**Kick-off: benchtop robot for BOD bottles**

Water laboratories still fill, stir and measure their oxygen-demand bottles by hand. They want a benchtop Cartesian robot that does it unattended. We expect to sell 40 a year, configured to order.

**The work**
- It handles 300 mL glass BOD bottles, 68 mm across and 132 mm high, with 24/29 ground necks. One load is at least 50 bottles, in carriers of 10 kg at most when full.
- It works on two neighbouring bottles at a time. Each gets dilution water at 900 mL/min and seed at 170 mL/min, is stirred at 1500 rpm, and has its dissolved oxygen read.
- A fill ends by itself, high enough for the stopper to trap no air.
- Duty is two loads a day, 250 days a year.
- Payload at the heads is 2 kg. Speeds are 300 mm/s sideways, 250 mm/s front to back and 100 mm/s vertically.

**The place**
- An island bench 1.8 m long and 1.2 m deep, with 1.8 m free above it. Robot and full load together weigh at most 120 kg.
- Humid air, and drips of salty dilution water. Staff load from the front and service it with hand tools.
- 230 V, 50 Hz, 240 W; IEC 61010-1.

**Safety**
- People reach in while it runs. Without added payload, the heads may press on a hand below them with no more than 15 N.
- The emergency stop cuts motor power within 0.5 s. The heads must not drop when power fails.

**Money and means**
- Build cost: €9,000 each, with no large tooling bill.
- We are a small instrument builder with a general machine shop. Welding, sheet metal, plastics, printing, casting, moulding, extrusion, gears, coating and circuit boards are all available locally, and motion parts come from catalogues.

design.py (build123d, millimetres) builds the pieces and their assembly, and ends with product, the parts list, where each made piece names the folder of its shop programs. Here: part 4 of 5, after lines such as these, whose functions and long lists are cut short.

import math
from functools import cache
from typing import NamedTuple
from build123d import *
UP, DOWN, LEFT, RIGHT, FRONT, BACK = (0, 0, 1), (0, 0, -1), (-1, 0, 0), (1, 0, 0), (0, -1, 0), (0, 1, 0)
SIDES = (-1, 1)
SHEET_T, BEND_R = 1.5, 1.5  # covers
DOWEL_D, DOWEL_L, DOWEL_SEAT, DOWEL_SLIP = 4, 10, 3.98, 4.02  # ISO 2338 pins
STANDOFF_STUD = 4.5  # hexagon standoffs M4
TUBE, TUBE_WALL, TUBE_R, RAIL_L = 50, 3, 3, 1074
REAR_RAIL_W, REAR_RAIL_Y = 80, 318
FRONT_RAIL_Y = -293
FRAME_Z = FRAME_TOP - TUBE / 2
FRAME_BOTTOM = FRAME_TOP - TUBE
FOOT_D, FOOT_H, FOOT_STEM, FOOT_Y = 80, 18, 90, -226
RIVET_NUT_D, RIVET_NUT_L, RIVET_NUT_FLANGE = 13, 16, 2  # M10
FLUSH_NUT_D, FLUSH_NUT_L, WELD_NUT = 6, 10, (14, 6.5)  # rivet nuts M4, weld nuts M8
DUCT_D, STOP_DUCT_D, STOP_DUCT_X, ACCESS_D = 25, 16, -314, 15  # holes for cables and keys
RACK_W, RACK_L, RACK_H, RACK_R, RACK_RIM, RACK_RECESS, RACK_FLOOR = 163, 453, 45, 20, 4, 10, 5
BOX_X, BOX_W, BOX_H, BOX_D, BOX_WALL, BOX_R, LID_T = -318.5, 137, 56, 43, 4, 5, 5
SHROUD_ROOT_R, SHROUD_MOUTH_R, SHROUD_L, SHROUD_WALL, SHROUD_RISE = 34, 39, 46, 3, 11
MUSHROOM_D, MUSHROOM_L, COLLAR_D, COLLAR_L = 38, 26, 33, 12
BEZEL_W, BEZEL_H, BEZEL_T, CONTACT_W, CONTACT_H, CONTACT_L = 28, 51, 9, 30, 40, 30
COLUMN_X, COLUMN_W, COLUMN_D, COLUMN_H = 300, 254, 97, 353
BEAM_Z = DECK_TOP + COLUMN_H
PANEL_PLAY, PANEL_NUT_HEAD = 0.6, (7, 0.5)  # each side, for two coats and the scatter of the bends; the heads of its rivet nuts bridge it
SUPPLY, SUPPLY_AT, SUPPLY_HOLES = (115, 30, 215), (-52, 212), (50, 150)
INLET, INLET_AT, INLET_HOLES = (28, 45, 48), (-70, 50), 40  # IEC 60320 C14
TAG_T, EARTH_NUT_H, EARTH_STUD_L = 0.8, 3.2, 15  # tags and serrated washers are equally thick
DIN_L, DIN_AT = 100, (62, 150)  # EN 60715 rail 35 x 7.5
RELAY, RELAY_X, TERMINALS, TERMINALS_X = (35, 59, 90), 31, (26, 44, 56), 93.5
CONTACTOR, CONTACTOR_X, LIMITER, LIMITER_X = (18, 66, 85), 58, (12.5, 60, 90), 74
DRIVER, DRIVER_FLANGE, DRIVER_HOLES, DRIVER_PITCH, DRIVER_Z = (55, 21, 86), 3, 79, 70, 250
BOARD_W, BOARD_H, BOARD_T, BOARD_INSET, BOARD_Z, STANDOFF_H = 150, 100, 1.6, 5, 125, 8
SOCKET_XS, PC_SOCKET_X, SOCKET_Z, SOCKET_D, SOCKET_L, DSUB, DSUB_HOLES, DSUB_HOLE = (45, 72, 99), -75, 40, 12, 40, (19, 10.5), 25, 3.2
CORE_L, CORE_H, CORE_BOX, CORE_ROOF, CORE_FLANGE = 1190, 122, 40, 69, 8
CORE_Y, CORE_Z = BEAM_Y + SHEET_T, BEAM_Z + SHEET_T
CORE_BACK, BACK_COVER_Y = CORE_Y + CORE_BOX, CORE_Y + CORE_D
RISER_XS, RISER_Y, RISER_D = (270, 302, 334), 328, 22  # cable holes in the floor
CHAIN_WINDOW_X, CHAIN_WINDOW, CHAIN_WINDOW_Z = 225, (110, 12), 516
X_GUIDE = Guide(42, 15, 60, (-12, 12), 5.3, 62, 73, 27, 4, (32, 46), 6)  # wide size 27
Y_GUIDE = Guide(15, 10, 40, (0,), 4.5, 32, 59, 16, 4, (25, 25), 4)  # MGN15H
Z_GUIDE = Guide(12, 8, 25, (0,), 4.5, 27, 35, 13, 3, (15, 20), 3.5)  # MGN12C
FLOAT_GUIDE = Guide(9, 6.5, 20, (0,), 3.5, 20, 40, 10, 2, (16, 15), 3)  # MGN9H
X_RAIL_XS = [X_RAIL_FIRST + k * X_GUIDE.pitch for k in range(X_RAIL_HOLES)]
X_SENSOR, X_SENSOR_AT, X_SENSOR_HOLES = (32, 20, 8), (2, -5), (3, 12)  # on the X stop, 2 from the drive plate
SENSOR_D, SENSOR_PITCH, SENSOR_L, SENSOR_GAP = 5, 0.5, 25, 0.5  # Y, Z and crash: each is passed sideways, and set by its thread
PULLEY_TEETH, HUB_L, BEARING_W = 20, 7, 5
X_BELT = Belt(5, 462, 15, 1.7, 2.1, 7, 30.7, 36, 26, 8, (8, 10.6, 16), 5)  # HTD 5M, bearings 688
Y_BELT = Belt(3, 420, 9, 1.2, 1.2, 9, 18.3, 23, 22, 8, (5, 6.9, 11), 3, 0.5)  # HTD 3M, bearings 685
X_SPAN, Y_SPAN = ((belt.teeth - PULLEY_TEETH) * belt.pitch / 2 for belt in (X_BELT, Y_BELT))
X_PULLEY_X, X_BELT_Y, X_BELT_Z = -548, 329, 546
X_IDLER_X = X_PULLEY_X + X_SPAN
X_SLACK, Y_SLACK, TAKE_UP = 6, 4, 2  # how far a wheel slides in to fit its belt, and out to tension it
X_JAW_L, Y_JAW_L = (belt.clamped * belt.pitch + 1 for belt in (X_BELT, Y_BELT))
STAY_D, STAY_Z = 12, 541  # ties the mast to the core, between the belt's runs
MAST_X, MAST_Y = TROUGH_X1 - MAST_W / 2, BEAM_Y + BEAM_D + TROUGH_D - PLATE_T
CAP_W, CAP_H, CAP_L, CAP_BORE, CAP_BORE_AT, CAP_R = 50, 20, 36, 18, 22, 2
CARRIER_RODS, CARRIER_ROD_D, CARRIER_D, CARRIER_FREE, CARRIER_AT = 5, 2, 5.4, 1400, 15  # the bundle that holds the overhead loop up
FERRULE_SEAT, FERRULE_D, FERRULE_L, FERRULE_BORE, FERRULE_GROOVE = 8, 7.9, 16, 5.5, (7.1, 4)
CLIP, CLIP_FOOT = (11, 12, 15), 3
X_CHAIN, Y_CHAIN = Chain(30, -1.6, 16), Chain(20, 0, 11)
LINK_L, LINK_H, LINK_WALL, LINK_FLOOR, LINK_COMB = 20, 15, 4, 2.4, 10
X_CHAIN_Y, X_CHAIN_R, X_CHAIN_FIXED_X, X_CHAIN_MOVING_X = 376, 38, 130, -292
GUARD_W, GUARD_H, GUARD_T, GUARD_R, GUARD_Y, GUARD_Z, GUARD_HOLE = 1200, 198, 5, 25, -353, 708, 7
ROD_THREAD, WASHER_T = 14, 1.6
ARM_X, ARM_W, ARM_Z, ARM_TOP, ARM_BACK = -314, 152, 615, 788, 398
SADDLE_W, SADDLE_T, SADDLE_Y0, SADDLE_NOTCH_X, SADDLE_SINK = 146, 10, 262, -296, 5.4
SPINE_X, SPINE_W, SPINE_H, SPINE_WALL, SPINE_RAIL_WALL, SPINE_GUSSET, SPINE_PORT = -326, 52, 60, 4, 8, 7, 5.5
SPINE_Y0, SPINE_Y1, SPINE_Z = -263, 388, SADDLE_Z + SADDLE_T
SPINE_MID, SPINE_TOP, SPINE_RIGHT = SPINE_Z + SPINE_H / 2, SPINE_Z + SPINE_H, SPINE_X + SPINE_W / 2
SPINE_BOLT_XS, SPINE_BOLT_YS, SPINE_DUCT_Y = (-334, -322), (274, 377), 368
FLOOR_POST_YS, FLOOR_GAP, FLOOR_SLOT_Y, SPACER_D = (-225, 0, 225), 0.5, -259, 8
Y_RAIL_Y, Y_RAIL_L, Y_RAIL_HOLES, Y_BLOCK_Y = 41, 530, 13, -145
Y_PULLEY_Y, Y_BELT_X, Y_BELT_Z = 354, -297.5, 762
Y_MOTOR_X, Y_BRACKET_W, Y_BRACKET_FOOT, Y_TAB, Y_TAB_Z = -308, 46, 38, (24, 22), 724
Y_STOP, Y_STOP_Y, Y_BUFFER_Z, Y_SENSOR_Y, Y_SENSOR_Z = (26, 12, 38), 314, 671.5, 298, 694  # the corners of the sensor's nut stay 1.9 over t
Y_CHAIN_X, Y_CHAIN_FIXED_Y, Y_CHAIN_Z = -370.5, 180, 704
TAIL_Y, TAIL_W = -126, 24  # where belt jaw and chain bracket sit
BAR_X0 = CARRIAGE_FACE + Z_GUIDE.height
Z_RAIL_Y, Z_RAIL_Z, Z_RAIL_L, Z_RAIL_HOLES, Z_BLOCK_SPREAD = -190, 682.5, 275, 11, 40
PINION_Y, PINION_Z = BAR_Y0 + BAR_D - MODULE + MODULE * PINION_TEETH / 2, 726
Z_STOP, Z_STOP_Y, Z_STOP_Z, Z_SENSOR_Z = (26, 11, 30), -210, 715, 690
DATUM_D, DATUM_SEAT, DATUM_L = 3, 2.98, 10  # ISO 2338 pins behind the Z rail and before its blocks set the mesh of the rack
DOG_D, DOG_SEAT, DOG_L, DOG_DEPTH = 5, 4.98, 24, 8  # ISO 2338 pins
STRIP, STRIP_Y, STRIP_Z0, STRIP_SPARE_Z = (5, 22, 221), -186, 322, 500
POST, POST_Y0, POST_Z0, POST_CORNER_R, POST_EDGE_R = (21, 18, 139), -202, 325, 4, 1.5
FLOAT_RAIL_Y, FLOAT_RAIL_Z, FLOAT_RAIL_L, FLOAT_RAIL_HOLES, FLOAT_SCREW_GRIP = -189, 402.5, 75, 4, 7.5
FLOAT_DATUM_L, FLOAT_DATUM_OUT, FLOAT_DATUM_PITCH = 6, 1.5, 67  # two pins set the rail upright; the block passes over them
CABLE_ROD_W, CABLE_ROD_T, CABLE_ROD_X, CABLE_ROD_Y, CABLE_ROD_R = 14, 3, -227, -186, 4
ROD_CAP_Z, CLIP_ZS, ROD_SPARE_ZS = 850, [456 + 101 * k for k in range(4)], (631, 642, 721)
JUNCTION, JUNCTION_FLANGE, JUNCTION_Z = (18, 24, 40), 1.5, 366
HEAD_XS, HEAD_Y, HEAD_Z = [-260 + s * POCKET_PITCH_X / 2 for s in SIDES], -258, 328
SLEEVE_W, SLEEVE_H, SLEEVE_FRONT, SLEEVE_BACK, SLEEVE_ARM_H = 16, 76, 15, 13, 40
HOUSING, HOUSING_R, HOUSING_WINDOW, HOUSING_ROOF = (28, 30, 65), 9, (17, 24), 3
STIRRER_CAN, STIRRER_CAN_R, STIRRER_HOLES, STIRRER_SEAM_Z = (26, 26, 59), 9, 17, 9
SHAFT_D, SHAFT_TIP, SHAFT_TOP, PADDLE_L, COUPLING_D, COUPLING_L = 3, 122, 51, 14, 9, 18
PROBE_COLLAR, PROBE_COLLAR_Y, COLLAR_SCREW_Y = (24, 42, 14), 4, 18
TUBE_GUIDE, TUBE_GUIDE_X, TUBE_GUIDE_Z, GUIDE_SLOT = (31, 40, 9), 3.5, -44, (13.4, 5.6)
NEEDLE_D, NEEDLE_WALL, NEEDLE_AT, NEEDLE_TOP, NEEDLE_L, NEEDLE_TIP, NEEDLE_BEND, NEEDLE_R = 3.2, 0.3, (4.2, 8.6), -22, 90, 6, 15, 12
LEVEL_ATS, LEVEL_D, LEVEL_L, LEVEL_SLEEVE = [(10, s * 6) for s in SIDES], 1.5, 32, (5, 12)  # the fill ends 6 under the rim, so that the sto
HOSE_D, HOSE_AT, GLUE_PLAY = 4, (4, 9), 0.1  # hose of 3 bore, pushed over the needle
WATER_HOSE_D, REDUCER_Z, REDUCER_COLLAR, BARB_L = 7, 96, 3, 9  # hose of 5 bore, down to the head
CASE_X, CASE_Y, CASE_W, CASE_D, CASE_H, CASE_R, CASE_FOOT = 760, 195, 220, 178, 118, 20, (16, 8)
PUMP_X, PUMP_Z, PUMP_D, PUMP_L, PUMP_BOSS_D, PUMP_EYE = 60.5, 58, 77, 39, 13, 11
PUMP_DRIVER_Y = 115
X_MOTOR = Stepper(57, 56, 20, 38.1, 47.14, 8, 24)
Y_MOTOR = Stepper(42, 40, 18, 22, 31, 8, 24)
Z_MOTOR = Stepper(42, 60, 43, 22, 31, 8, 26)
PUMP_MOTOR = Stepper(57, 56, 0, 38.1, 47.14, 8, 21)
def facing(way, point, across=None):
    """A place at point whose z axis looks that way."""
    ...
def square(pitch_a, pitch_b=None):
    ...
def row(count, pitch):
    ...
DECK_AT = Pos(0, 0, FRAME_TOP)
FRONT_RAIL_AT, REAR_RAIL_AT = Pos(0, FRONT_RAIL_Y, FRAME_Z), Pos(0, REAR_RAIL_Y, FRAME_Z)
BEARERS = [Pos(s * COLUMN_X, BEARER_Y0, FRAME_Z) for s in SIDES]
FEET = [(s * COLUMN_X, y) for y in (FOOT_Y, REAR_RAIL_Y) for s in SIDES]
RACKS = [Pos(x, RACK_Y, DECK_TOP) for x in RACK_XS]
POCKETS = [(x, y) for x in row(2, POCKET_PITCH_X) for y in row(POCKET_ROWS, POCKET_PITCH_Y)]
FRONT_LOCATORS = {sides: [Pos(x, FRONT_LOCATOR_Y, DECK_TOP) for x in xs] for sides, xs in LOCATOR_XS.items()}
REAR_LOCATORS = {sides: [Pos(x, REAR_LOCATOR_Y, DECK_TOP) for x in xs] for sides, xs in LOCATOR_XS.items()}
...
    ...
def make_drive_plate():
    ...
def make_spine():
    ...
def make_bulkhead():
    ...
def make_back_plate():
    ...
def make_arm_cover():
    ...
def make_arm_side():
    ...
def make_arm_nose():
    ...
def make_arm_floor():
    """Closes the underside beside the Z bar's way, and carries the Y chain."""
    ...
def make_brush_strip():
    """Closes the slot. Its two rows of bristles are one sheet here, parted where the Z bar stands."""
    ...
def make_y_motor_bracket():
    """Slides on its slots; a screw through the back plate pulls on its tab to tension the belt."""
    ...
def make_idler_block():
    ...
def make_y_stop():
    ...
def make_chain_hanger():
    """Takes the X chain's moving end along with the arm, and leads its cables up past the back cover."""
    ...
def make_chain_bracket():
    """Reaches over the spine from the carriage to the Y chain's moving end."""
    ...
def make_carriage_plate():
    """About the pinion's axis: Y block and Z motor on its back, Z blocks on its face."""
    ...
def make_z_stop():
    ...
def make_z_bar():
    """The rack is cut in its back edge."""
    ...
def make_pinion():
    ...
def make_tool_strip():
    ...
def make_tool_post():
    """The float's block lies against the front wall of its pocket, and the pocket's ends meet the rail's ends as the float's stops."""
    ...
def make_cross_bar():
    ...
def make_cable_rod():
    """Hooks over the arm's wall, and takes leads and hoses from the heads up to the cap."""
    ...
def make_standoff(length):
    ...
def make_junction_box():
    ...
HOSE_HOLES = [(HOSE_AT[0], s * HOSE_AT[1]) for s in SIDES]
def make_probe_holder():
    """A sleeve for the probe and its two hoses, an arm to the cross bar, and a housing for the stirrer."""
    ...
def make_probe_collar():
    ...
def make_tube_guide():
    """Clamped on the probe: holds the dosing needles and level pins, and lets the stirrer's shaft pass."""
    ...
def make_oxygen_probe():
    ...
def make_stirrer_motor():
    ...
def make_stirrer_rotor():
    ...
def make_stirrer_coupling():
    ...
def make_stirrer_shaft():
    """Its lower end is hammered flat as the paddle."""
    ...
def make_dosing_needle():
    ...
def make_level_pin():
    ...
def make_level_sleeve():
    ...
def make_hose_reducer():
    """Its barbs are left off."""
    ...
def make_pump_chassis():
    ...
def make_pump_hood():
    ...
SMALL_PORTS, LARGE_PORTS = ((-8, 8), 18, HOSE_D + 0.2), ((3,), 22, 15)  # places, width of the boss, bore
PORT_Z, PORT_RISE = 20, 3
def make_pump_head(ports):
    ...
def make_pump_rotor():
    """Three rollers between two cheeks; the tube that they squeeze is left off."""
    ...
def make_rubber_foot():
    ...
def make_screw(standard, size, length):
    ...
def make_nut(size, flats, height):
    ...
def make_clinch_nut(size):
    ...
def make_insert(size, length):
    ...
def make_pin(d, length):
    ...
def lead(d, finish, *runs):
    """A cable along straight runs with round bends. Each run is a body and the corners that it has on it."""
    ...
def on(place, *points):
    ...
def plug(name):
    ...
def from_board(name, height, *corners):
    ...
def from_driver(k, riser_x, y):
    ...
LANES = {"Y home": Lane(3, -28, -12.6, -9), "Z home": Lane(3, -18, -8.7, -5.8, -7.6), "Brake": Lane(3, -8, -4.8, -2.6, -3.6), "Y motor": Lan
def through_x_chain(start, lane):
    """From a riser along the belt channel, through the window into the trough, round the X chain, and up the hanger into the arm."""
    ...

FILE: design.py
def through_y_chain(lane):
    """Across the spine, forward to the Y chain and round it."""
    x, low, high = Y_CHAIN_X - lane.y_chain, ARM_Z + SHEET_T + LINK_H / 2, Y_CHAIN_Z - LINK_H / 2
    fixed = [(x, SPINE_DUCT_Y + lane.duct, SPINE_MID), (x, SADDLE_Y0 + 20, SPINE_MID), (x, Y_CHAIN_FIXED_Y + 30, low), (x, Y_CHAIN_FIXED_Y - LINK_L / 2, low)]
    return fixed, [(x, TAIL_Y - LINK_L / 2, high), (x, TAIL_Y + 35, high)]


def axis_wiring():
    first, second, third = RISER_XS
    x_plug = (X_PULLEY_X, X_MOTOR_AT.position.Y + X_MOTOR.length + X_MOTOR.tail - 16, X_BELT_Z - X_MOTOR.frame / 2 - 5)
    floor, y = CORE_Z + CORE_FLANGE + 7, RISER_Y - 5
    cables = [lead(6, "black rubber", ("frame", [*from_driver(0, first, y)[:-1], (first, y, BEAM_Z - 22), (first, y, floor), (X_PULLEY_X + 110, y, floor), (X_PULLEY_X + 50, y, x_plug[2] - 1),
                                                 (X_PULLEY_X, y, x_plug[2] - 1), (*x_plug[:2], x_plug[2] - 1)]))]

    def signal(name, x, y):
        return [*from_board(name, 60), (COLUMN_X + plug(name)[0], y, BEAM_Z - 75), (x, y, BEAM_Z - 35)]

    start, (tail,), past_idler = signal("X home", third + 6.5, RISER_Y + 3), on(X_SENSOR_PLACE, (X_SENSOR[0] / 2, 0, X_SENSOR[2] / 2)), X_IDLER_X + X_BELT.flange_d / 2 + TAKE_UP + 3.5
    cables.append(lead(3, "grey plastic", ("frame", [*start, (*start[-1][:2], floor + 4), (past_idler, tail.Y, floor + 4), (past_idler, tail.Y, tail.Z), tail])))
    y_tail_x, z_plug_y = Y_MOTOR_X - Y_MOTOR.length - Y_MOTOR.tail, PINION_Y + Z_MOTOR.frame / 2 + 8
    fixed, moving = through_x_chain(from_driver(1, second, RISER_Y + 2), LANES["Y motor"])
    cables.append(lead(LANES["Y motor"].d, "black rubber", fixed, ("arm", [*moving, (y_tail_x - 5, moving[-1][1], SPINE_MID), (y_tail_x + 4, Y_PULLEY_Y + 8, Y_BELT_Z - Y_MOTOR.frame / 2 - 8)])))
    y_tail = on(SENSORS[0], (0, 0, -SENSOR_L - 12), (0, 0, -SENSOR_L))
    fixed, moving = through_x_chain(signal("Y home", second, RISER_Y - 6), LANES["Y home"])
    cables.append(lead(LANES["Y home"].d, "grey plastic", fixed, ("arm", [*moving, (y_tail[0].X, moving[-1][1], SPINE_MID), (y_tail[0].X, Y_SENSOR_Y + 30, Y_SENSOR_Z), *y_tail])))
    z_tail, above = on(SENSORS[1], (0, 0, -SENSOR_L - 10), (0, 0, -SENSOR_L)), PINION_Z + Z_MOTOR.frame / 2 + 8
    for name, finish, start, turn_z, end in (
            ("Z motor", "black rubber", from_driver(2, third, RISER_Y + 5), PINION_Z + 10, [(Y_CHAIN_X - LANES["Z motor"].y_chain, z_plug_y, PINION_Z + 10)]),
            ("Brake", "red plastic", signal("Brake", third + 3, RISER_Y - 2), PINION_Z - 7, [(Y_CHAIN_X - 1, z_plug_y, PINION_Z - 7)]),
            ("Z home", "grey plastic", signal("Z home", third, RISER_Y - 5.5), above,
             [(SPINE_X - 18, Z_STOP_Y, above), (SPINE_X - 18, Z_STOP_Y, SPINE_TOP + 11), (z_tail[0].X, Z_STOP_Y, SPINE_TOP + 11), *z_tail])):
        fixed, moving = through_x_chain(start, LANES[name])
        forward, back = through_y_chain(LANES[name])
        cables.append(lead(LANES[name].d, finish, fixed, ("arm", moving + forward), ("carriage", [*back, (*back[-1][:2], turn_z), *end])))
    for chain, bodies, links, ways in ((X_CHAIN, ("frame", "arm"), LINKS[:2], (LEFT, RIGHT)), (Y_CHAIN, ("arm", "carriage"), LINKS[2:], (FRONT, BACK))):
        for y in row(2, chain.inside + LINK_WALL):
            ends = [on(links[0], (-LINK_L / 2, y, LINK_H / 2))[0], on(links[1], (-LINK_L / 2, y if chain is X_CHAIN else -y, LINK_H / 2))[0]]
            cables.append({"d": LINK_WALL, "finish": "black plastic", "through": [list(end) for end in zip(bodies, ends, ways)]})
    return cables


HEAD_CABLE_AT, HOSE_ATS = (5, 0), ((0, -3.6), (-5.5, -2.1), (0, 3.6), (-5.5, 2.1))  # the strands in a cap's bore


def overhead(dx, dy):
    """One strand's way up the cable rod, and down behind the mast. The ties that hold it to the clips and to the carrier are left off."""
    rod, mast = (on(cap, (0, 0, CAP_BORE_AT))[0] for cap in CAPS[::-1])
    x = CABLE_ROD_X + CLIP[0] + 7.6 + dx
    rising = [(x, rod.Y + dy, CLIP_ZS[0] + 20), (x, rod.Y + dy, CLIP_ZS[-1] + 20), rod + (dx, dy, -25), rod + (dx, dy, CAP_H / 2)]
    return rising, [mast + (-dx, -dy, CAP_H / 2), (mast.X - dx, mast.Y - dy, BEAM_Z - 30)]


def loop_carrier():
    """Five thin glass-fibre rods, laid up like a rope, stand as an arch over arm and rail, and the strands are tied along them. The arch is never tighter than R 160,
    which is 250 MPa or a quarter of their strength, and it turns a ferrule with 0.65 N m at most."""
    mast, rod = (on(ferrule, (0, 0, FERRULE_L), (0, 0, 2 * FERRULE_L)) for ferrule in FERRULES)
    return lead(CARRIER_D, "white plastic", ("bar", rod), ("frame", mast[::-1]))


def from_heads(first, second):
    """A run on the heads and one on the bar; between them the strand hangs free, with slack for the float."""
    a, b = Vector(first[-1]), Vector(second[0])
    return ("heads", [*first, a + (b - a) / 4]), ("bar", [b + (a - b) / 4, *second])


def head_wiring():
    cables = []
    box_x, (_, y, z), half = BAR_X0 + JUNCTION[0], JUNCTION_AT.position, JUNCTION[2] / 2 - 8
    for side, probe, stirrer in zip(SIDES, PROBES, STIRRERS):
        x, lid = BAR_X0 + 12 + 3.5 * side, z + half
        motor_leads = [(1.2, on(stirrer, (dx, 0, HOUSING[2] + STIRRER_CAN[2]), (dx, 0, HOUSING[2] + STIRRER_CAN[2] + 9)), x + dx, 9, 471) for dx in row(2, 1.8)]
        for d, start, port_x, lane, top in ((2, on(probe, (0, 0, SLEEVE_H + 38), (0, 0, SLEEVE_H + 47)), x, -9, 461), *motor_leads):
            front = (port_x + lane / 6, POST_Y0 - 14, top)
            cables.append(lead(d, "dark grey plastic", *from_heads(start, [front, (port_x, y + lane, top - 8), (port_x, y + lane, lid)])))
        for k, pin in enumerate(LEVEL_PINS[side + 1:side + 3]):  # the front pin's lead goes round the stirrer's shaft
            start, x = on(pin, (0, 0, LEVEL_SLEEVE[1]), *[(dx, 0, LEVEL_SLEEVE[1] + 6.5 - 2 * k) for dx in (0, 9)[:2 - k]]), BAR_X0 + 11 + 4 * side + 2 * k
            lane, height = POST_Y0 - 26, start[-1].Z
            cables.append(lead(1, "white plastic", ("heads", [*start, (start[-1].X, lane, height), (x, lane, height), (x, lane + 5, height)]),
                               ("bar", [(x, y - 8, STRIP_Z0 + 10), (x, y - 8, z - half)])))
        front, rear = (on(pin, (0, s * LEVEL_SLEEVE[0] / 2, LEVEL_SLEEVE[1] / 2))[0] for s, pin in zip((1, -1), LEVEL_PINS[side + 1:side + 3]))
        cables.append(lead(2, "black plastic", ("heads", [front, rear])))  # a sleeved 220 k resistor across the pins, by which the board tells dry from a broken lead
    tail, turn = on(CRASH_SENSOR_AT, (0, 0, -SENSOR_L), (0, 0, -SENSOR_L - 14))
    cables.append(lead(3, "grey plastic", ("bar", [tail, turn, (turn.X, y, z - half + 3), (box_x, y, z - half + 3)])))
    rising, falling = overhead(*HEAD_CABLE_AT)
    socket = on(SOCKETS[0], (0, 0, SOCKET_L + 45), (0, 0, SOCKET_L))
    cables.append(lead(5, "white plastic", ("bar", [(box_x, y, z), (rising[0][0], y, z), *rising[1:]]), ("frame", [*falling, (socket[0].X, socket[0].Y, socket[0].Z + 90), *socket])))
    return cables


def through_pump(pump, k):
    """From behind the modules, between them, to a pump's delivery (k = 0) or suction (k = 1).

    All four share one direction line and turn anticlockwise seen from the front, so each sucks at its left port and delivers at its right one.
    """
    gap, back, side = CASES[1].position.Z - CASE_FOOT[1] / 2, CASE_Y + CASE_D, 1 if pump.position.X > CASE_X else -1
    if pump in PUMPS[:2]:
        mouth = on(pump, (LARGE_PORTS[0][0] + row(2, WATER_HOSE_D + 0.2)[1 - k], PUMP_D / 2 + PORT_RISE - 10, PORT_Z))[0]
        return [(mouth.X, back, gap), (mouth.X, mouth.Y, gap), mouth]
    port = SMALL_PORTS[0][1 - k]
    outer = port * side > 0  # its hose passes over the other one
    mouth, above = on(pump, *((port, PUMP_D / 2 + PORT_RISE + rise, PORT_Z) for rise in (-10, 10 + 5 * outer)))
    x = CASE_X + side * (1.5 - outer) * (HOSE_D + 0.2)
    return [(x, back, gap), (x, mouth.Y, gap), (x, mouth.Y, above.Z), above, mouth]


def dosing_hoses():
    """Each head takes dilution water, with the inhibitor in it, from a lower pump, until its level pins are wetted, and seed from an upper one.

    The water's hose is wide as far as the reducer on the head, and loses 0.2 bar with the needle at 900 mL/min.
    The suction hoses end behind the modules, where the laboratory's canisters stand. A hose is pushed 12 over its needle, and is drawn without that lap and its bore.
    """
    hoses = []
    for k, (strand, pump) in enumerate(zip(HOSE_ATS, (PUMPS[0], PUMPS[2], PUMPS[1], PUMPS[3]))):
        (rising, falling), probe, side, water = overhead(*strand), PROBES[k // 2], SIDES[k % 2], pump in PUMPS[:2]
        needle, hole, d = (NEEDLE_AT[0], side * NEEDLE_AT[1]), HOSE_HOLES[k % 2], WATER_HOSE_D if water else HOSE_D
        start, bench = on(probe, (*needle, NEEDLE_TOP), (*needle, NEEDLE_TOP + 2), (*hole, -PROBE_COLLAR[2]), (*hole, REDUCER_Z)), d / 2 + 0.5
        if water:
            hoses.append(lead(HOSE_D, "clear", ("heads", start)))
            start = on(probe, (*hole, REDUCER_Z + REDUCER_COLLAR), (*hole, REDUCER_Z + REDUCER_COLLAR + BARB_L + 3))
        bend = (start[-1].X + 1, start[-1].Y + side * 2, HEAD_Z + REDUCER_Z + 40 + 5 * k)
        (x, _, gap), *outlet = through_pump(pump, 0)
        y = MAST_Y + CAP_BORE_AT + 30 + (WATER_HOSE_D + 0.5) * k
        hoses.append(lead(d, "clear", *from_heads([*start, bend], [(*rising[0][:2], bend[2] + 25), *rising[1:]]),
                          ("frame", [*falling, (falling[1][0], y, bench), (x, y, bench), (x, y, gap), *outlet])))
        (x, back, _), *inlet = through_pump(pump, 1)
        hoses.append(lead(d, "clear", ("frame", [(x, back + 190, bench), (x, back + 150, bench), (x, back + 150, gap), *inlet])))
    return hoses


def pump_wiring():
    cables = []
    for k, case in enumerate(CASES):
        start, end = (on(socket, (0, 0, SOCKET_L), (0, 0, SOCKET_L + 18 + 7 * k)) for socket in (SOCKETS[1 + k], SOCKETS[3 + k]))
        cables.append(lead(5, "light grey plastic", ("frame", [*start, (start[1].X, start[1].Y, 10), (end[1].X - 60, end[1].Y, 10), (end[1].X - 60, end[1].Y, end[1].Z), *end[::-1]])))
        top, motor_y, motor_z = SHEET_T + DRIVER[1], SHEET_T + PUMP_MOTOR.length, PUMP_Z - PUMP_MOTOR.frame / 2 + 7
        for s in SIDES:
            x = s * (PUMP_X - 18)
            cables.append(lead(4, "grey plastic", ("frame", on(case, (2.5 * s, CASE_D - 12, SOCKET_Z), (2.5 * s, PUMP_DRIVER_Y + 20, SOCKET_Z), (x, PUMP_DRIVER_Y + 20, SOCKET_Z), (x, PUMP_DRIVER_Y + 20, top)))))
            cables.append(lead(4, "black rubber", ("frame", on(case, (s * PUMP_X, motor_y, motor_z), (s * PUMP_X, PUMP_DRIVER_Y - 20, motor_z), (s * PUMP_X, PUMP_DRIVER_Y - 20, top)))))
    return cables


# ---- Words for the product's lists
def title(name):
    return f"{name}, thread lock" if name in LOCKED else name


def numbers(name, *ks):
    return [f"{title(name)}-{k}" for k in ks]


def each(name, places):
    return numbers(name, *range(1, 1 + (places if isinstance(places, int) else len(places))))


def fasteners(*names):
    return [copy for name in names for copy in each(name, SCREWS[name].seats)]


def screws(name):
    standard, size, length, places = SCREWS[name]
    return [place * make_screw(standard, size, length) for place in places]


def put(copies, way=None, travel=30):
    step = {"put": [copies] if isinstance(copies, str) else copies}
    return {**step, "from": way, "travel": travel} if way else step


def along(name, places, travel, ks=None, sign=1, out=None):
    """Steps that bring those copies in along their own z axes; out is the move by which they get there."""
    steps = {}
    for k in ks or range(1, len(places) + 1):
        way = Plane(places[k - 1]).z_dir * sign
        steps.setdefault(tuple(round(v, 5) + 0 for v in way), []).extend(numbers(name, k))
    return [{"put": copies, "path": [Vector(way) * travel, out]} if out else put(copies, way, travel) for way, copies in steps.items()]


def drive(name, *ks, extra=8, out=None):
    return along(name, SCREWS[name].seats, SCREWS[name].length + extra, ks, out=out)


def group(name, *steps):
    return {"group": name, "steps": list(steps)}


def made(folder, material, finish, **more):
    return {"folder": folder, "material": material, "finish": finish, **more}


def bought(name, finish, material=None, grams=None, threads=None, **more):
    words = {"bought": name, "finish": finish, "material": material, "grams": grams, "threads": threads, **more}
    return {key: value for key, value in words.items() if value is not None}


def thread(d, start, end, male=False, pitch=None):
    return {"male": male, "d": d, "pitch": pitch or PITCH[d], "from": start, "to": end}


def holes(d, points, top, depth):
    return [thread(d, (x, y, top), (x, y, top - depth)) for x, y in points]


if __name__ == "__main__":
    PLUG_SEATS = {y: [facing((s, 0, 0), (s * RAIL_L / 2, y, FRAME_Z), BACK) for s in SIDES] for y in (FRONT_RAIL_Y, REAR_RAIL_Y)}

    BOTTLES = [RACKS[0] * Pos(x, y, RACK_FLOOR) for x, y in POCKETS]
    IDLERS = ((X_IDLER_AT, X_BELT), (Y_IDLER_AT, Y_BELT))
    X_BEARINGS, Y_BEARINGS = ([place * Pos(0, 0, s * (idler_width(belt) - BEARING_W) / 2 - BEARING_W / 2) for s in SIDES] for place, belt in IDLERS)
    POST_L, FLOOR_POST_L = BACK_COVER_Y - CORE_BACK, SPINE_Z - ARM_Z - SHEET_T
    FLOOR_POSTS, TOOL_DOWELS = behind("Arm floor screw", SHEET_T), BAR_DOWELS + CROSS_DOWELS + HOLDER_DOWELS
    GUARD_WASHERS = behind("Guard screw", 0) + behind("Guard screw", WASHER_T + GUARD_T)
    SOCKET_NUTS = [socket * facing(DOWN, (0, 0, -SHEET_T)) for socket in SOCKETS]
    CONTACTS = [place * Pos(0, 0, -LID_T) for place in (STOP_AT, START_AT)]
    EARTH_WASHERS = [tag * Pos(0, 0, TAG_T) for tag in EARTH_TAGS] + EARTH_PADS
    ON_DIN = SUPPLY_PANEL_AT * Pos(0, DIN_AT[1])
    AT_MOTORS = [stirrer * Pos(0, 0, HOUSING[2]) for stirrer in STIRRERS]

    def copies(places, piece):
        return [place * piece for place in places]

    assembly = Compound(children=[
        DECK_AT * make_deck(),  # Deck-1
        FRONT_RAIL_AT * make_front_rail(),  # Front frame rail-1
        REAR_RAIL_AT * make_rear_rail(),  # Rear frame rail-1
        *copies(BEARERS, make_bearer()),  # Frame bearer
        *copies(PLUG_SEATS[FRONT_RAIL_Y], make_tube_plug(TUBE)),  # Front tube plug
        *copies(PLUG_SEATS[REAR_RAIL_Y], make_tube_plug(REAR_RAIL_W)),  # Rear tube plug
        *copies([Pos(x, y, FRAME_BOTTOM) for x, y in FEET], make_rivet_nut(10, RIVET_NUT_D, RIVET_NUT_L, RIVET_NUT_D + 6, RIVET_NUT_FLANGE)),  # Rivet nut
        *copies(FLUSH_NUTS, make_ring(4, FLUSH_NUT_D, FLUSH_NUT_L)),  # Flush rivet nut
        *copies([Pos(x, y, FRAME_BOTTOM - RIVET_NUT_FLANGE - 8.4) for x, y in FEET], make_nut(10, 16, 8.4)),  # Foot lock nut
        *copies([Pos(x, y) for x, y in FEET], make_levelling_foot()),  # Levelling foot
        STOP_BUSH_AT * make_cable_bush(STOP_DUCT_D, BOX_WALL + TUBE),  # Switch cable bush-1
        *copies(RAIL_BUSHES, make_cable_bush(DUCT_D, TUBE_WALL + 2)),  # Frame cable bush
        *copies(RISER_BUSHES, make_cable_bush(RISER_D, SHEET_T + CORE_FLANGE)),  # Beam cable bush
        WINDOW_AT * make_cable_bush(CHAIN_WINDOW[1], SHEET_T + 2, CHAIN_WINDOW[0] - CHAIN_WINDOW[1]),  # Window grommet-1
        *copies(SPINE_BUSHES, make_cable_bush(DUCT_D, SPINE_RAIL_WALL + 2)),  # Spine cable bush
        *copies(RACKS, make_rack()),  # Rack
        *copies(BOTTLES, make_bottle()),  # Bottle
        *copies(FRONT_LOCATORS[(1,)], make_front_locator((1,))),  # Front left locator
        *copies(FRONT_LOCATORS[SIDES], make_front_locator(SIDES)),  # Front middle locator
        *copies(FRONT_LOCATORS[(-1,)], make_front_locator((-1,))),  # Front right locator
        *copies(REAR_LOCATORS[(1,)], make_rear_locator((1,))),  # Rear left locator
        *copies(REAR_LOCATORS[SIDES], make_rear_locator(SIDES)),  # Rear middle locator
        *copies(REAR_LOCATORS[(-1,)], make_rear_locator((-1,))),  # Rear right locator
        REAR_HOLDER_AT * make_rear_holder(),  # Rear holder-1
        BOX_AT * make_switch_box(),  # Switch box-1
        LID_AT * make_switch_lid(),  # Switch lid-1
        STOP_AT * make_stop_shroud(),  # Stop shroud-1
        STOP_AT * make_stop_collar(),  # Stop collar-1
        STOP_AT * Pos(0, 0, SHROUD_WALL + COLLAR_L) * make_stop_mushroom(),  # Stop mushroom-1
        CONTACTS[0] * make_contact_block(),  # Stop contacts-1
        START_AT * make_button_bezel(),  # Button bezel-1
        START_AT * Pos(0, 0, BEZEL_T) * make_button_key(),  # Start key-1
        START_AT * Pos(0, 0, BEZEL_T) * Rot(0, 0, 180) * make_button_key(),  # Off key-1
        START_AT * Pos(0, 0, BEZEL_T) * make_button_lamp(),  # Button lamp-1
        CONTACTS[1] * make_contact_block(),  # Button contacts-1
        *copies(COLUMNS, make_column_shell()),  # Column shell
        *copies(END_PLATES, make_column_plate()),  # Column plate
        *copies(WELD_NUTS, make_nut(8, *WELD_NUT)),  # Weld nut
        SUPPLY_PANEL_AT * make_supply_panel(),  # Supply panel-1
        CONTROL_PANEL_AT * make_control_panel(),  # Control panel-1
        *copies(PANEL_NUTS, make_rivet_nut(4, FLUSH_NUT_D, FLUSH_NUT_L, *PANEL_NUT_HEAD)),  # Panel rivet nut
        *copies(PUMP_NUTS, make_clinch_nut(4)),  # Clinch nut
        *copies(INLET_NUTS + HOOD_NUTS, make_clinch_nut(3)),  # Small clinch nut
        *copies(STUDS, make_pin(3, 8)),  # Clinch stud
        *copies(STUD_NUTS, make_nut(3, 5.5, 2.4)),  # Stud nut
        *copies([facing(FRONT, nut.position, UP) for nut in PC_NUTS], make_nut(3, 5.5, 2.4)),  # PC socket nut
        *copies(STANDOFFS, make_ring(3, 4.2, STANDOFF_H)),  # Board standoff
        EARTH_STUD_AT * make_pin(4, EARTH_STUD_L),  # Earth stud-1
        *copies(EARTH_TAGS, make_earth_tag()),  # Earth tag
        *copies(EARTH_WASHERS, make_ring(4.3, 8, TAG_T)),  # Earth washer
        *copies([washer * Pos(0, 0, TAG_T) for washer in EARTH_WASHERS[:2]], make_nut(4, 7, EARTH_NUT_H)),  # Earth nut
        SUPPLY_PANEL_AT * Pos(SUPPLY_AT) * make_power_supply(),  # Power supply-1
        SUPPLY_PANEL_AT * Pos(*INLET_AT, -SHEET_T) * make_mains_inlet(),  # Mains inlet-1
        SUPPLY_PANEL_AT * Pos(DIN_AT) * make_din_rail(),  # DIN rail-1
        ON_DIN * Pos(RELAY_X, 0) * make_din_module(RELAY),  # Safety relay-1
        ON_DIN * Pos(CONTACTOR_X, 0) * make_din_module(CONTACTOR),  # Contactor-1
        ON_DIN * Pos(LIMITER_X, 0) * make_din_module(LIMITER),  # Inrush limiter-1
        ON_DIN * Pos(TERMINALS_X, 0) * make_din_module(TERMINALS),  # Terminal block-1
        BOARD_AT * make_control_board(),  # Control board-1
        *copies(DRIVERS, make_stepper_driver()),  # Axis driver
        *copies(SOCKETS, make_panel_connector()),  # Panel connector
        *copies(SOCKET_NUTS, make_nut(SOCKET_D, 18, 6)),  # Connector nut
        CONTROL_PANEL_AT * Pos(PC_SOCKET_X, SOCKET_Z, -SHEET_T) * make_pc_socket(),  # PC socket-1
        CORE_AT * make_beam_core(),  # Beam core-1
        BEAM_COVER_AT * make_beam_cover(),  # Beam cover-1
        BACK_COVER_AT * make_back_cover(),  # Back cover-1
        BACK_COVER_AT * make_belt_hatch(),  # Belt hatch-1
        *copies(BEAM_POSTS, make_standoff(POST_L)),  # Back cover spacer
        TROUGH_AT * make_chain_trough(),  # Chain trough-1
        MAST_AT * make_mast(),  # Mast-1
        STAY_AT * make_ring(6.4, STAY_D, STAY_L),  # Mast stay-1
        *copies(CAPS, make_cable_cap()),  # Cable cap
        *copies(FERRULES, make_carrier_ferrule()),  # Carrier ferrule
        *copies(FERRULES, make_carrier_end()),  # Loop carrier end
        *copies(CLIPS, make_cable_clip()),  # Cable clip
        *copies(LINKS[:2], make_chain_link(X_CHAIN, LINKS[0])),  # X chain end link
        *copies(LINKS[2:], make_chain_link(Y_CHAIN, LINKS[2])),  # Y chain end link
        *copies(LINK_NUTS, make_nut(3, 5.5, 2.4)),  # Chain link nut
        GUARD_AT * make_guard(),  # Guard-1
        *copies(RODS, make_guard_rod()),  # Guard rod
        *copies(GUARD_WASHERS, make_ring(6.4, 12, WASHER_T)),  # Guard washer
        X_RAIL_AT * make_rail(X_GUIDE, CORE_L, 4, X_RAIL_XS),  # X rail-1
        *copies(X_BLOCKS, make_block(X_GUIDE, 6)),  # X block
        *copies(END_STOPS, make_end_stop()),  # End stop
        X_STOP_AT * make_x_stop(),  # X stop-1
        X_SENSOR_PLACE * make_x_sensor(),  # X home sensor-1
        *copies(BUFFERS, make_buffer()),  # Buffer
        *copies(SENSORS, make_home_sensor()),  # Home sensor
        CRASH_SENSOR_AT * make_home_sensor(),  # Crash sensor-1
        *copies(SENSOR_NUTS, make_nut(SENSOR_D, 8, 2.5)),  # Sensor nut
        X_MOTOR_AT * make_stepper_case(X_MOTOR, 5),  # X motor-1
        X_MOTOR_AT * make_stepper_rotor(X_MOTOR),  # X motor rotor-1
        X_MOTOR_AT * make_x_motor_mount(),  # X motor mount-1
        X_PULLEY_AT * make_pulley(X_BELT),  # X pulley-1
        X_PULLEY_AT * make_belt(X_BELT, X_SPAN),  # X belt-1
        X_IDLER_AT * make_idler(X_BELT),  # X idler-1
        X_IDLER_AT * make_idler_sleeve(X_BELT),  # X idler sleeve-1
        X_IDLER_AT * make_idler_spacer(X_BELT),  # X idler spacer-1
        *copies(X_BEARINGS, make_ring(*X_BELT.bearing[:2], BEARING_W)),  # X bearing inner ring
        *copies(X_BEARINGS, make_ring(X_BELT.bearing[1] + 0.1, X_BELT.bearing[2], BEARING_W)),  # X bearing outer ring
        SLIDE_AT * make_idler_slide(),  # Idler slide-1
        LUG_AT * make_tension_lug(),  # Tension lug-1
        X_JAW_AT * make_x_jaw(),  # X belt jaw-1
        X_JAW_AT * make_jaw_cap(X_BELT, X_JAW_L),  # X jaw cap-1
        DRIVE_AT * make_drive_plate(),  # Drive plate-1
        SADDLE_AT * make_saddle(),  # Saddle-1
        SPINE_AT * make_spine(),  # Spine-1
        *copies(DOWELS, make_pin(DOWEL_D, DOWEL_L)),  # Spine dowel
        BULKHEAD_AT * make_bulkhead(),  # Bulkhead-1
        BACK_PLATE_AT * make_back_plate(),  # Back plate-1
        ARM_AT * make_arm_cover(),  # Arm cover-1
        ARM_AT * make_arm_side(),  # Arm side-1
        ARM_AT * make_arm_nose(),  # Arm nose-1
        ARM_AT * make_arm_floor(),  # Arm floor-1
        *copies(FLOOR_POSTS, make_ring(4.3, SPACER_D, FLOOR_POST_L)),  # Floor spacer
        BRUSH_AT * make_brush_strip(),  # Brush strip-1
        HANGER_AT * make_chain_hanger(),  # Chain hanger-1
        *copies(TIES[3], make_cable_tie(3)),  # Lead tie
        *copies(TIES[6], make_cable_tie(6)),  # Motor cable tie
        Y_RAIL_AT * make_rail(Y_GUIDE, Y_RAIL_L, 3, row(Y_RAIL_HOLES, Y_GUIDE.pitch)),  # Y rail-1
        Y_BLOCK_AT * make_block(Y_GUIDE, 3),  # Y block-1
        Y_MOTOR_AT * make_stepper_case(Y_MOTOR, 3),  # Y motor-1
        Y_MOTOR_AT * make_stepper_rotor(Y_MOTOR),  # Y motor rotor-1
        Y_BRACKET_AT * make_y_motor_bracket(),  # Y motor bracket-1
        Y_PULLEY_AT * make_pulley(Y_BELT),  # Y pulley-1
        Y_IDLER_AT * make_belt(Y_BELT, Y_SPAN),  # Y belt-1
        Y_IDLER_AT * make_idler(Y_BELT),  # Y idler-1
        Y_IDLER_AT * make_idler_sleeve(Y_BELT),  # Y idler sleeve-1
        Y_IDLER_AT * make_idler_spacer(Y_BELT),  # Y idler spacer-1
        behind("Y idler screw", 0)[0] * make_ring(3.2, 7, Y_BELT.washer),  # Y idler washer-1
        *copies(Y_BEARINGS, make_ring(*Y_BELT.bearing[:2], BEARING_W)),  # Y bearing inner ring
        *copies(Y_BEARINGS, make_ring(Y_BELT.bearing[1] + 0.1, Y_BELT.bearing[2], BEARING_W)),  # Y bearing outer ring
        IDLER_BLOCK_AT * make_idler_block(),  # Idler block-1
        Y_STOP_AT * make_y_stop(),  # Y stop-1
        Y_JAW_AT * make_y_jaw(),  # Y belt jaw-1
        Y_JAW_AT * make_jaw_cap(Y_BELT, Y_JAW_L),  # Y jaw cap-1
        CHAIN_BRACKET_AT * make_chain_bracket(),  # Chain bracket-1
        CARRIAGE_AT * make_carriage_plate(),  # Carriage plate-1
        Z_MOTOR_AT * make_stepper_case(Z_MOTOR, 3),  # Z motor-1
        Z_MOTOR_AT * make_stepper_rotor(Z_MOTOR),  # Z motor rotor-1
        PINION_AT * make_pinion(),  # Pinion-1
        *copies(Z_BLOCKS, make_block(Z_GUIDE, 3)),  # Z block
        Z_RAIL_AT * make_rail(Z_GUIDE, Z_RAIL_L, 3, row(Z_RAIL_HOLES, Z_GUIDE.pitch)),  # Z rail-1
        Z_STOP_AT * make_z_stop(),  # Z stop-1
        BAR_AT * make_z_bar(),  # Z bar-1
        *copies(DOGS, make_pin(DOG_D, DOG_L)),  # Dog pin
        *copies(RAIL_DATUMS + BLOCK_DATUMS, make_pin(DATUM_D, DATUM_L)),  # Datum pin
        *copies(FLOAT_DATUMS, make_pin(DATUM_D, FLOAT_DATUM_L)),  # Float datum pin
        *copies(TOOL_DOWELS, make_pin(DOWEL_D, DOWEL_L)),  # Tool dowel
        STRIP_AT * make_tool_strip(),  # Tool strip-1
        FLOAT_RAIL_AT * make_rail(FLOAT_GUIDE, FLOAT_RAIL_L, 3, row(FLOAT_RAIL_HOLES, FLOAT_GUIDE.pitch)),  # Float rail-1
        FLOAT_BLOCK_AT * make_block(FLOAT_GUIDE, 3),  # Float block-1
        POST_AT * make_tool_post(),  # Tool post-1
        CROSS_BAR_AT * make_cross_bar(),  # Cross bar-1
        CABLE_ROD_AT * make_cable_rod(),  # Cable rod-1
        ROD_FOOT_AT * make_standoff(ROD_FOOT_L),  # Rod foot-1
        JUNCTION_AT * make_junction_box(),  # Junction box-1
        *copies(HEADS, make_probe_holder()),  # Probe holder
        *copies(HOLDER_INSERTS, make_insert(4, 6)),  # Holder insert
        *copies(COLLAR_INSERTS, make_insert(3, 4)),  # Collar insert
        *copies(PROBES, make_probe_collar()),  # Probe collar
        *copies(PROBES, make_oxygen_probe()),  # Oxygen probe
        *copies([probe * Pos(0, 0, TUBE_GUIDE_Z) for probe in PROBES], make_tube_guide()),  # Tube guide
        *copies(NEEDLES, make_dosing_needle()),  # Dosing needle
        *copies(REDUCERS, make_hose_reducer()),  # Hose reducer
        *copies(LEVEL_PINS, make_level_pin()),  # Level pin
        *copies(LEVEL_PINS, make_level_sleeve()),  # Level pin sleeve
        *copies(AT_MOTORS, make_stirrer_motor()),  # Stirrer motor
        *copies(AT_MOTORS, make_stirrer_rotor()),  # Stirrer rotor
        *copies(COUPLINGS, make_stirrer_coupling()),  # Stirrer coupling
        *copies([stirrer * Pos(0, 0, -SHAFT_TIP) for stirrer in STIRRERS], make_stirrer_shaft()),  # Stirrer shaft
        *copies(CASES, make_pump_chassis()),  # Pump chassis
        *copies(CASES, make_pump_hood()),  # Pump hood

        *copies(CASE_FEET, make_rubber_foot()),  # Rubber foot
        *copies(PUMP_MOTORS, make_stepper_case(PUMP_MOTOR, 4)),  # Pump motor
        *copies(PUMP_MOTORS, make_stepper_rotor(PUMP_MOTOR)),  # Pump motor rotor
        *copies(PUMPS[:2], make_pump_head(LARGE_PORTS)),  # Water pump head
        *copies(PUMPS[:2], make_pump_rotor()),  # Water pump rotor
        *copies(PUMPS[2:], make_pump_head(SMALL_PORTS)),  # Reagent pump head
        *copies(PUMPS[2:], make_pump_rotor()),  # Reagent pump rotor
        *copies(PUMP_DRIVERS, make_stepper_driver()),  # Pump driver
        *screws("Deck screw"),  # Deck screw
        *screws("Locator screw"),  # Locator screw
        *screws("Rear holder screw"),  # Rear holder screw
        *screws("Switch box screw"),  # Switch box screw
        *screws("Switch lid screw"),  # Switch lid screw
        *screws("Column bolt"),  # Column bolt
        *screws("Beam screw"),  # Beam screw
        *screws("Panel screw"),  # Panel screw
        *screws("Supply screw"),  # Supply screw
        *screws("Inlet screw"),  # Inlet screw
        *screws("Earth screw"),  # Earth screw
        *screws("Board screw"),  # Board screw
        *screws("PC socket screw"),  # PC socket screw
        *screws("X rail screw"),  # X rail screw
        *screws("End stop screw"),  # End stop screw
        *screws("X stop screw"),  # X stop screw
        *screws("X sensor screw"),  # X sensor screw
        *screws("X motor screw"),  # X motor screw, thread lock
        *screws("Pulley clamp screw"),  # Pulley clamp screw, thread lock
        *screws("X idler screw"),  # X idler screw, thread lock
        *screws("Idler slide screw"),  # Idler slide screw
        *screws("Tension lug screw"),  # Tension lug screw
        *screws("X tension screw"),  # X tension screw
        *screws("X jaw screw"),  # X jaw screw, thread lock
        *screws("Drive plate screw"),  # Drive plate screw, thread lock
        *screws("Drive jaw screw"),  # Drive jaw screw, thread lock
        *screws("Back cover screw"),  # Back cover screw
        *screws("Back cover lip screw"),  # Back cover lip screw
        *screws("Trough screw"),  # Trough screw
        *screws("Mast screw"),  # Mast screw
        *screws("Mast stay screw"),  # Mast stay screw
        *screws("Mast cap screw"),  # Mast cap screw
        *screws("Rod cap screw"),  # Rod cap screw
        *screws("Ferrule set screw"),  # Ferrule set screw
        *screws("Clip screw"),  # Clip screw
        *screws("Chain link screw"),  # Chain link screw
        *screws("Guard rod screw"),  # Guard rod screw, thread lock
        *screws("Guard screw"),  # Guard screw
        *screws("Saddle screw"),  # Saddle screw, thread lock
        *screws("Spine bolt"),  # Spine bolt
        *screws("Bulkhead screw"),  # Bulkhead screw
        *screws("Back plate screw"),  # Back plate screw
        *screws("Arm cover screw"),  # Arm cover screw, thread lock
        *screws("Arm floor screw"),  # Arm floor screw
        *screws("Hanger screw"),  # Hanger screw
        *screws("Y rail screw"),  # Y rail screw
        *screws("Y block screw"),  # Y block screw
        *screws("Y motor screw"),  # Y motor screw, thread lock
        *screws("Y bracket screw"),  # Y bracket screw
        *screws("Y tension screw"),  # Y tension screw
        *screws("Y idler screw"),  # Y idler screw, thread lock
        *screws("Idler block screw"),  # Idler block screw
        *screws("Y stop screw"),  # Y stop screw
        *screws("Y jaw screw"),  # Y jaw screw, thread lock
        *screws("Carriage jaw screw"),  # Carriage jaw screw
        *screws("Chain bracket screw"),  # Chain bracket screw
        *screws("Z block screw"),  # Z block screw
        *screws("Z motor screw"),  # Z motor screw, thread lock
        *screws("Z stop screw"),  # Z stop screw
        *screws("Z rail screw"),  # Z rail screw
        *screws("Pinion set screw"),  # Pinion set screw, thread lock
        *screws("Tool strip screw"),  # Tool strip screw, thread lock
        *screws("Float rail screw"),  # Float rail screw, thread lock
        *screws("Tool post screw"),  # Tool post screw
        *screws("Cross bar screw"),  # Cross bar screw
        *screws("Cable rod screw"),  # Cable rod screw, thread lock
        *screws("Rod foot screw"),  # Rod foot screw
        *screws("Junction screw"),  # Junction screw
        *screws("Probe holder screw"),  # Probe holder screw
        *screws("Probe collar screw"),  # Probe collar screw
        *screws("Collar set screw"),  # Collar set screw
        *screws("Guide set screw"),  # Guide set screw
        *screws("Coupling set screw"),  # Coupling set screw, thread lock
        *screws("Stirrer motor screw"),  # Stirrer motor screw, thread lock
        *screws("Pump motor screw"),  # Pump motor screw, thread lock
        *screws("Pump head screw"),  # Pump head screw
        *screws("Hood screw"),  # Hood screw
    ])

    ALUMINIUM, EXTRUDED, SHEET, STEEL, SHEET_STEEL = "aluminium 6061-T6", "aluminium 6063-T6", "aluminium 5052-H32", "mild steel S235", "steel DC01"
    STAINLESS, FREE_CUTTING, ACETAL = "stainless steel 304", "stainless steel 303", "acetal (POM)"
    WHITE, BLACK, DARK = "#f1f1f6 paint", "#17181b paint", "#4a4f55 paint"
    WHITE_PLASTIC, BLACK_PLASTIC, GREY_PLASTIC = "#f1f1f6 plastic", "black plastic", "#55575a plastic"
    STOP_SWITCH, DOUBLE_BUTTON = "emergency stop switch 22 mm, 2 NC, with shroud", "double push button 22 mm, 1 NO 1 NC, lamp 24 V"
    X_UNIT, Y_UNIT, Z_UNIT = "wide profile rail guide 27, rail 1190, black chromed", "profile rail guide MGN15H, rail 530", "profile rail guide MGN12C, rail 275"
    FLOAT_UNIT, M5_SENSOR = f"profile rail guide MGN9H, stainless, rail {FLOAT_RAIL_L}", "inductive proximity sensor M5, 24 V PNP, 1 mm on all metals"
    X_STEPPER, Y_STEPPER = "stepper motor NEMA 23, 24 V 2.8 A 1.2 N m, with encoder", "stepper motor NEMA 17, 24 V 1.7 A 0.45 N m, shaft 8, with encoder"
    Z_STEPPER, PUMP_STEPPER = "stepper motor NEMA 17, 24 V 2 A 0.8 N m, shaft 8, with encoder and power-off brake 1.2 N m", "stepper motor NEMA 23, 24 V 2 A 1.2 N m"
    STIRRER, LEVEL_ELECTRODE = "stirrer motor 24 V 2 W, 1500 rpm", f"level electrode {LEVEL_D} x {LEVEL_L} with terminal sleeve"
    WATER_PUMP, REAGENT_PUMP = "peristaltic pump head, 3 rollers, 900 mL/min", "peristaltic pump head, 3 rollers, 170 mL/min"
    BLOCK_THREADS = {guide: holes(size, square(*guide.holes), guide.height, guide.depth) for guide, size in ((X_GUIDE, 6), (Y_GUIDE, 3), (Z_GUIDE, 3), (FLOAT_GUIDE, 3))}
    HUB_THREADS = {belt: [thread(3, *on(hub_seat(Location(), belt), (0, 0, -4), (0, 0, -9.5)))] for belt in (X_BELT, Y_BELT)}
    Y_CHAIN_R = (Y_CHAIN_Z - LINK_H - ARM_Z - SHEET_T) / 2
    CHAINS = {  # each with its bend, and its straight length where the axis is farthest from the fixed end
        "X": (X_CHAIN, X_CHAIN_R, X_CHAIN_FIXED_X - X_CHAIN_MOVING_X - X_RANGE[0]),
        "Y": (Y_CHAIN, Y_CHAIN_R, Y_CHAIN_FIXED_Y - TAIL_Y - Y_RANGE[0]),
    }

    pieces = {
        "Deck": made("deck", "phenolic laminate", WHITE_PLASTIC),
        "Front frame rail": made("front_frame_rail", EXTRUDED, WHITE),
        "Rear frame rail": made("rear_frame_rail", EXTRUDED, WHITE),
        "Frame bearer": made("frame_bearer", EXTRUDED, WHITE),
        "Rack": made("rack", "PP", WHITE_PLASTIC),
        **{f"{row_} {side} locator": made(f"{row_.lower()}_{side}_locator", ACETAL, WHITE_PLASTIC) for row_ in ("Front", "Rear") for side in ("left", "middle", "right")},
        "Rear holder": made("rear_holder", SHEET, WHITE),
        "Switch box": made("switch_box", "PVC", WHITE_PLASTIC),
        "Switch lid": made("switch_lid", "PVC", WHITE_PLASTIC),
        "Column shell": made("column_shell", SHEET_STEEL, WHITE),
        "Column plate": made("column_plate", STEEL, WHITE),
        "Supply panel": made("supply_panel", SHEET, WHITE),
        "Control panel": made("control_panel", SHEET, WHITE),
        "Control board": made("control_board", "FR4", "green plastic"),
        "Beam core": made("beam_core", EXTRUDED, BLACK),
        "Beam cover": made("beam_cover", SHEET, WHITE),
        "Back cover": made("back_cover", SHEET, WHITE),
        "Belt hatch": made("belt_hatch", SHEET, WHITE),
        "Chain trough": made("chain_trough", SHEET, DARK),
        "Mast": made("mast", ALUMINIUM, BLACK),
        "Cable cap": made("cable_cap", ACETAL, WHITE_PLASTIC),
        "Carrier ferrule": made("carrier_ferrule", FREE_CUTTING, "stainless steel"),
        "Guard": made("guard", "PC", "clear"),
        "Guard rod": made("guard_rod", "alloy steel 42CrMo4", WHITE),
        "End stop": made("end_stop", ALUMINIUM, BLACK),
        "X motor mount": made("x_motor_mount", ALUMINIUM, "aluminium"),
        "X stop": made("x_stop", ALUMINIUM, "aluminium"),
        "X idler sleeve": made("x_idler_sleeve", FREE_CUTTING, "stainless steel"),
        "X idler spacer": made("x_idler_spacer", FREE_CUTTING, "stainless steel"),
        "Idler slide": made("idler_slide", ALUMINIUM, "aluminium"),
        "Tension lug": made("tension_lug", ALUMINIUM, "aluminium"),
        "X belt jaw": made("x_belt_jaw", ALUMINIUM, "aluminium"),
        "X jaw cap": made("x_jaw_cap", ALUMINIUM, "aluminium"),
        "Drive plate": made("drive_plate", STAINLESS, "stainless steel"),
        "Saddle": made("saddle", ALUMINIUM, "aluminium"),
        "Spine": made("spine", EXTRUDED, "aluminium"),
        "Bulkhead": made("bulkhead", ALUMINIUM, "aluminium"),
        "Back plate": made("back_plate", ALUMINIUM, WHITE),
        "Arm cover": made("arm_cover", SHEET, WHITE),
        "Arm side": made("arm_side", SHEET, WHITE),
        "Arm nose": made("arm_nose", SHEET, WHITE),
        "Arm floor": made("arm_floor", SHEET, WHITE),
        "Chain hanger": made("chain_hanger", SHEET, "aluminium"),
        "Y motor bracket": made("y_motor_bracket", SHEET, "aluminium"),
        "Y idler sleeve": made("y_idler_sleeve", FREE_CUTTING, "stainless steel"),
        "Y idler spacer": made("y_idler_spacer", FREE_CUTTING, "stainless steel"),
        "Idler block": made("idler_block", ALUMINIUM, "aluminium"),
        "Y stop": made("y_stop", ALUMINIUM, "aluminium"),
        "Y belt jaw": made("y_belt_jaw", ALUMINIUM, "aluminium"),
        "Y jaw cap": made("y_jaw_cap", ALUMINIUM, "aluminium"),
        "Chain bracket": made("chain_bracket", SHEET, "aluminium"),
        "Carriage plate": made("carriage_plate", ALUMINIUM, "aluminium"),
        "Pinion": made("pinion", "brass C360", "brass"),
        "Z stop": made("z_stop", ALUMINIUM, "aluminium"),
        "Z bar": made("z_bar", FREE_CUTTING, "stainless steel"),
        "Tool strip": made("tool_strip", "aluminium 7075-T6", "aluminium"),
        "Tool post": made("tool_post", ALUMINIUM, "#8b8c8e paint"),
        "Cross bar": made("cross_bar", ALUMINIUM, "#8b8c8e paint"),
        "Cable rod": made("cable_rod", STAINLESS, "stainless steel"),
        "Probe holder": made("probe_holder", "PA12", BLACK_PLASTIC),
        "Probe collar": made("probe_collar", ACETAL, GREY_PLASTIC),
        "Tube guide": made("tube_guide", "PVC", GREY_PLASTIC),
        "Dosing needle": made("dosing_needle", "stainless steel 316", "stainless steel"),
        "Stirrer shaft": made("stirrer_shaft", "stainless steel 316", "stainless steel"),
        "Pump chassis": made("pump_chassis", STAINLESS, "stainless steel"),
        "Pump hood": made("pump_hood", SHEET, WHITE),

        "Front tube plug": bought("ribbed plug for square tube 50 x 50 x 3", "#9a9a9c plastic", "HDPE"),
        "Rear tube plug": bought("ribbed plug for tube 80 x 50 x 3", "#9a9a9c plastic", "HDPE"),
        "Rivet nut": bought("blind rivet nut M10", "zinc steel", "steel", threads=holes(10, [(0, 0)], RIVET_NUT_L, RIVET_NUT_L + RIVET_NUT_FLANGE)),
        "Flush rivet nut": bought("blind rivet nut M4, flush head", "zinc steel", "steel", threads=holes(4, [(0, 0)], FLUSH_NUT_L, FLUSH_NUT_L)),
        "Panel rivet nut": bought("blind rivet nut M4, small flat head", "zinc steel", "steel", threads=holes(4, [(0, 0)], FLUSH_NUT_L, FLUSH_NUT_L + PANEL_NUT_HEAD[1])),
        "Weld nut": bought("hexagon weld nut DIN 929 M8", "steel", "mild steel S235", threads=holes(8, [(0, 0)], WELD_NUT[1], WELD_NUT[1])),
        "Foot lock nut": {"bought": "ISO4032 M10"},
        "Levelling foot": bought("levelling foot 80, stem M10", BLACK_PLASTIC, "PA6-GF30", 125, [thread(10, (0, 0, FOOT_H + 7), (0, 0, FOOT_STEM), True)]),
        "Bottle": bought("BOD bottle 300 mL", "clear", "glass", prop=True),
        "Stop shroud": bought(STOP_SWITCH, "#f08a12 plastic", "PA6"),
        "Stop collar": bought(STOP_SWITCH, "#f2c414 plastic", "PA6"),
        "Stop mushroom": bought(STOP_SWITCH, "#9c1c28 plastic", "PA6"),
        "Stop contacts": bought(STOP_SWITCH, BLACK_PLASTIC, "PA6"),
        "Button bezel": bought(DOUBLE_BUTTON, "chrome", "PA6"),
        "Start key": bought(DOUBLE_BUTTON, "#17a04c plastic", "PA6"),
        "Off key": bought(DOUBLE_BUTTON, "#c8222c plastic", "PA6"),
        "Button lamp": bought(DOUBLE_BUTTON, "#d8d8d8 plastic", "PC"),
        "Button contacts": bought(DOUBLE_BUTTON, BLACK_PLASTIC, "PA6"),
        "Clinch nut": {"bought": "CLINCH M4"},  # nuts and studs in the stainless chassis are the hardened kind
        "Small clinch nut": {"bought": "CLINCH M3"},
        "Clinch stud": {"bought": "STUD M3x8"},
        **{f"{name} nut": {"bought": "ISO4032 M3"} for name in ("Stud", "PC socket", "Chain link")},
        "Board standoff": {"bought": f"STANDOFF M3x{STANDOFF_H}"},
        "Earth stud": {"bought": f"STUD M4x{EARTH_STUD_L}"},
        "Earth tag": bought("earth tag M4 with two tabs", "brass", "brass"),
        "Earth washer": bought("serrated lock washer DIN 6798 A 4.3", "zinc steel", "steel"),
        "Earth nut": {"bought": "ISO4032 M4"},
        "Power supply": bought("enclosed power supply, 230 V to 24 V 240 W", "aluminium", grams=750, threads=holes(4, square(*SUPPLY_HOLES), 0, -6)),
        "Mains inlet": bought("IEC 60320 C14 inlet 250 V with two-pole switch, filter and fuse T 3.15 A", BLACK_PLASTIC, grams=85),
        "DIN rail": bought("DIN rail EN 60715 35 x 7.5, 100 long", "zinc steel", "steel"),
        "Safety relay": bought("safety relay 24 V, two channels, instant and 0.2 s delayed contacts 8 A", "#e8c21a plastic", grams=190),
        "Contactor": bought("DIN rail contactor 20 A at 24 V DC, coil 24 V with suppressor, mirror contact", "light grey plastic", grams=130),
        "Inrush limiter": bought("DIN rail inrush current limiter 24 V DC 10 A", "grey plastic", grams=70),
        "Terminal block": bought("DIN rail terminal block 24 V with fuses 2 A and 8 A", "grey plastic", grams=50),
        "Axis driver": bought("closed-loop stepper driver 24 V 4 A", BLACK_PLASTIC, grams=120),
        "Pump driver": bought("stepper driver 24 V 3 A", BLACK_PLASTIC, grams=110),
        "Panel connector": bought("M12 panel connector with keyed plug, 12 poles, 24 V 1.5 A a pole", "nickel", grams=28, threads=[thread(SOCKET_D, (0, 0, 0), (0, 0, -12), True, 1)]),
        "Connector nut": {"bought": "ISO4035 M12x1"},  # the connector's own fine-pitch nut
        "PC socket": bought("D-sub socket, 9 pins, RS-232", "nickel", grams=9),
        **{name: bought(f"hexagon standoff M4 x {length:g}, male and female", "stainless steel", FREE_CUTTING, threads=[thread(4, (0, 0, 0), (0, 0, -STANDOFF_STUD), True), *holes(4, [(0, 0)], length, 9)])
           for name, length in (("Back cover spacer", POST_L), ("Rod foot", ROD_FOOT_L))},
        "Mast stay": bought(f"spacer {STAY_D} x 6.4 x {STAY_L:g}", "aluminium", "aluminium"),
        "Floor spacer": bought(f"spacer 8 x 4.3 x {FLOOR_POST_L:g}", "aluminium", "aluminium"),
        "Cable clip": bought("screw-on cable tie mount", BLACK_PLASTIC, "PA6"),
        **{name: bought("cable tie 3.6 x 100", BLACK_PLASTIC, "PA6", flexible=True) for name in ("Lead tie", "Motor cable tie")},
        "Loop carrier end": bought(f"{CARRIER_RODS} glass-fibre rods {CARRIER_ROD_D} x {CARRIER_FREE + 2 * FERRULE_L}, for both ends", WHITE_PLASTIC, "glass fibre"),
        **{f"{axis} chain end link": bought(
            f"cable chain, inside {chain.inside} x 10, R {r:.0f}, {math.ceil((straight + math.pi * r) / 10) * 10} long, with separators and both end links with tie combs", BLACK_PLASTIC, "PA6")
           for axis, (chain, r, straight) in CHAINS.items()},
        "Switch cable bush": bought(f"flanged push-in sleeve for a hole of {STOP_DUCT_D}, {BOX_WALL + TUBE} long", BLACK_PLASTIC, "PA6"),
        **{f"{name} cable bush": bought(f"snap-in cable bush for a hole of {d}", BLACK_PLASTIC, "PA6")
           for name, d in (("Frame", DUCT_D), ("Beam", RISER_D), ("Spine", DUCT_D))},
        "Window grommet": bought("oval grommet {} x {}".format(*CHAIN_WINDOW), WHITE_PLASTIC, "PA6"),
        **{f"{name} dowel": {"bought": f"ISO2338 {DOWEL_D}x{DOWEL_L}"} for name in ("Spine", "Tool")},
        "Guard washer": {"bought": "ISO7089 M6"},
        "Y idler washer": {"bought": "ISO7089 M3"},
        "X rail": bought(X_UNIT, "#4d5257 paint", "steel"),
        "X block": bought(X_UNIT, "steel", grams=350, threads=BLOCK_THREADS[X_GUIDE]),
        "Y rail": bought(Y_UNIT, "stainless steel", "steel"),
        "Y block": bought(Y_UNIT, "stainless steel", grams=92, threads=BLOCK_THREADS[Y_GUIDE]),
        "Z rail": bought(Z_UNIT, "stainless steel", "steel"),
        "Z block": bought(Z_UNIT, "stainless steel", grams=34, threads=BLOCK_THREADS[Z_GUIDE]),
        "Float rail": bought(FLOAT_UNIT, "stainless steel", "steel"),
        "Float block": bought(FLOAT_UNIT, "stainless steel", grams=26, threads=BLOCK_THREADS[FLOAT_GUIDE]),
        "Buffer": bought("rubber buffer 8 x 6 with stud M3", "black rubber", "rubber", threads=[thread(3, (0, 0, 0), (0, 0, -5), True)]),
        "X home sensor": bought("flat inductive proximity sensor {} x {} x {}, 24 V PNP, 3 mm on all metals".format(*X_SENSOR), "#e8c21a plastic", grams=15),
        **{f"{name} sensor": bought(M5_SENSOR, "stainless steel", grams=3, threads=[thread(SENSOR_D, (0, 0, 0), (0, 0, -SENSOR_L), True, SENSOR_PITCH)]) for name in ("Home", "Crash")},
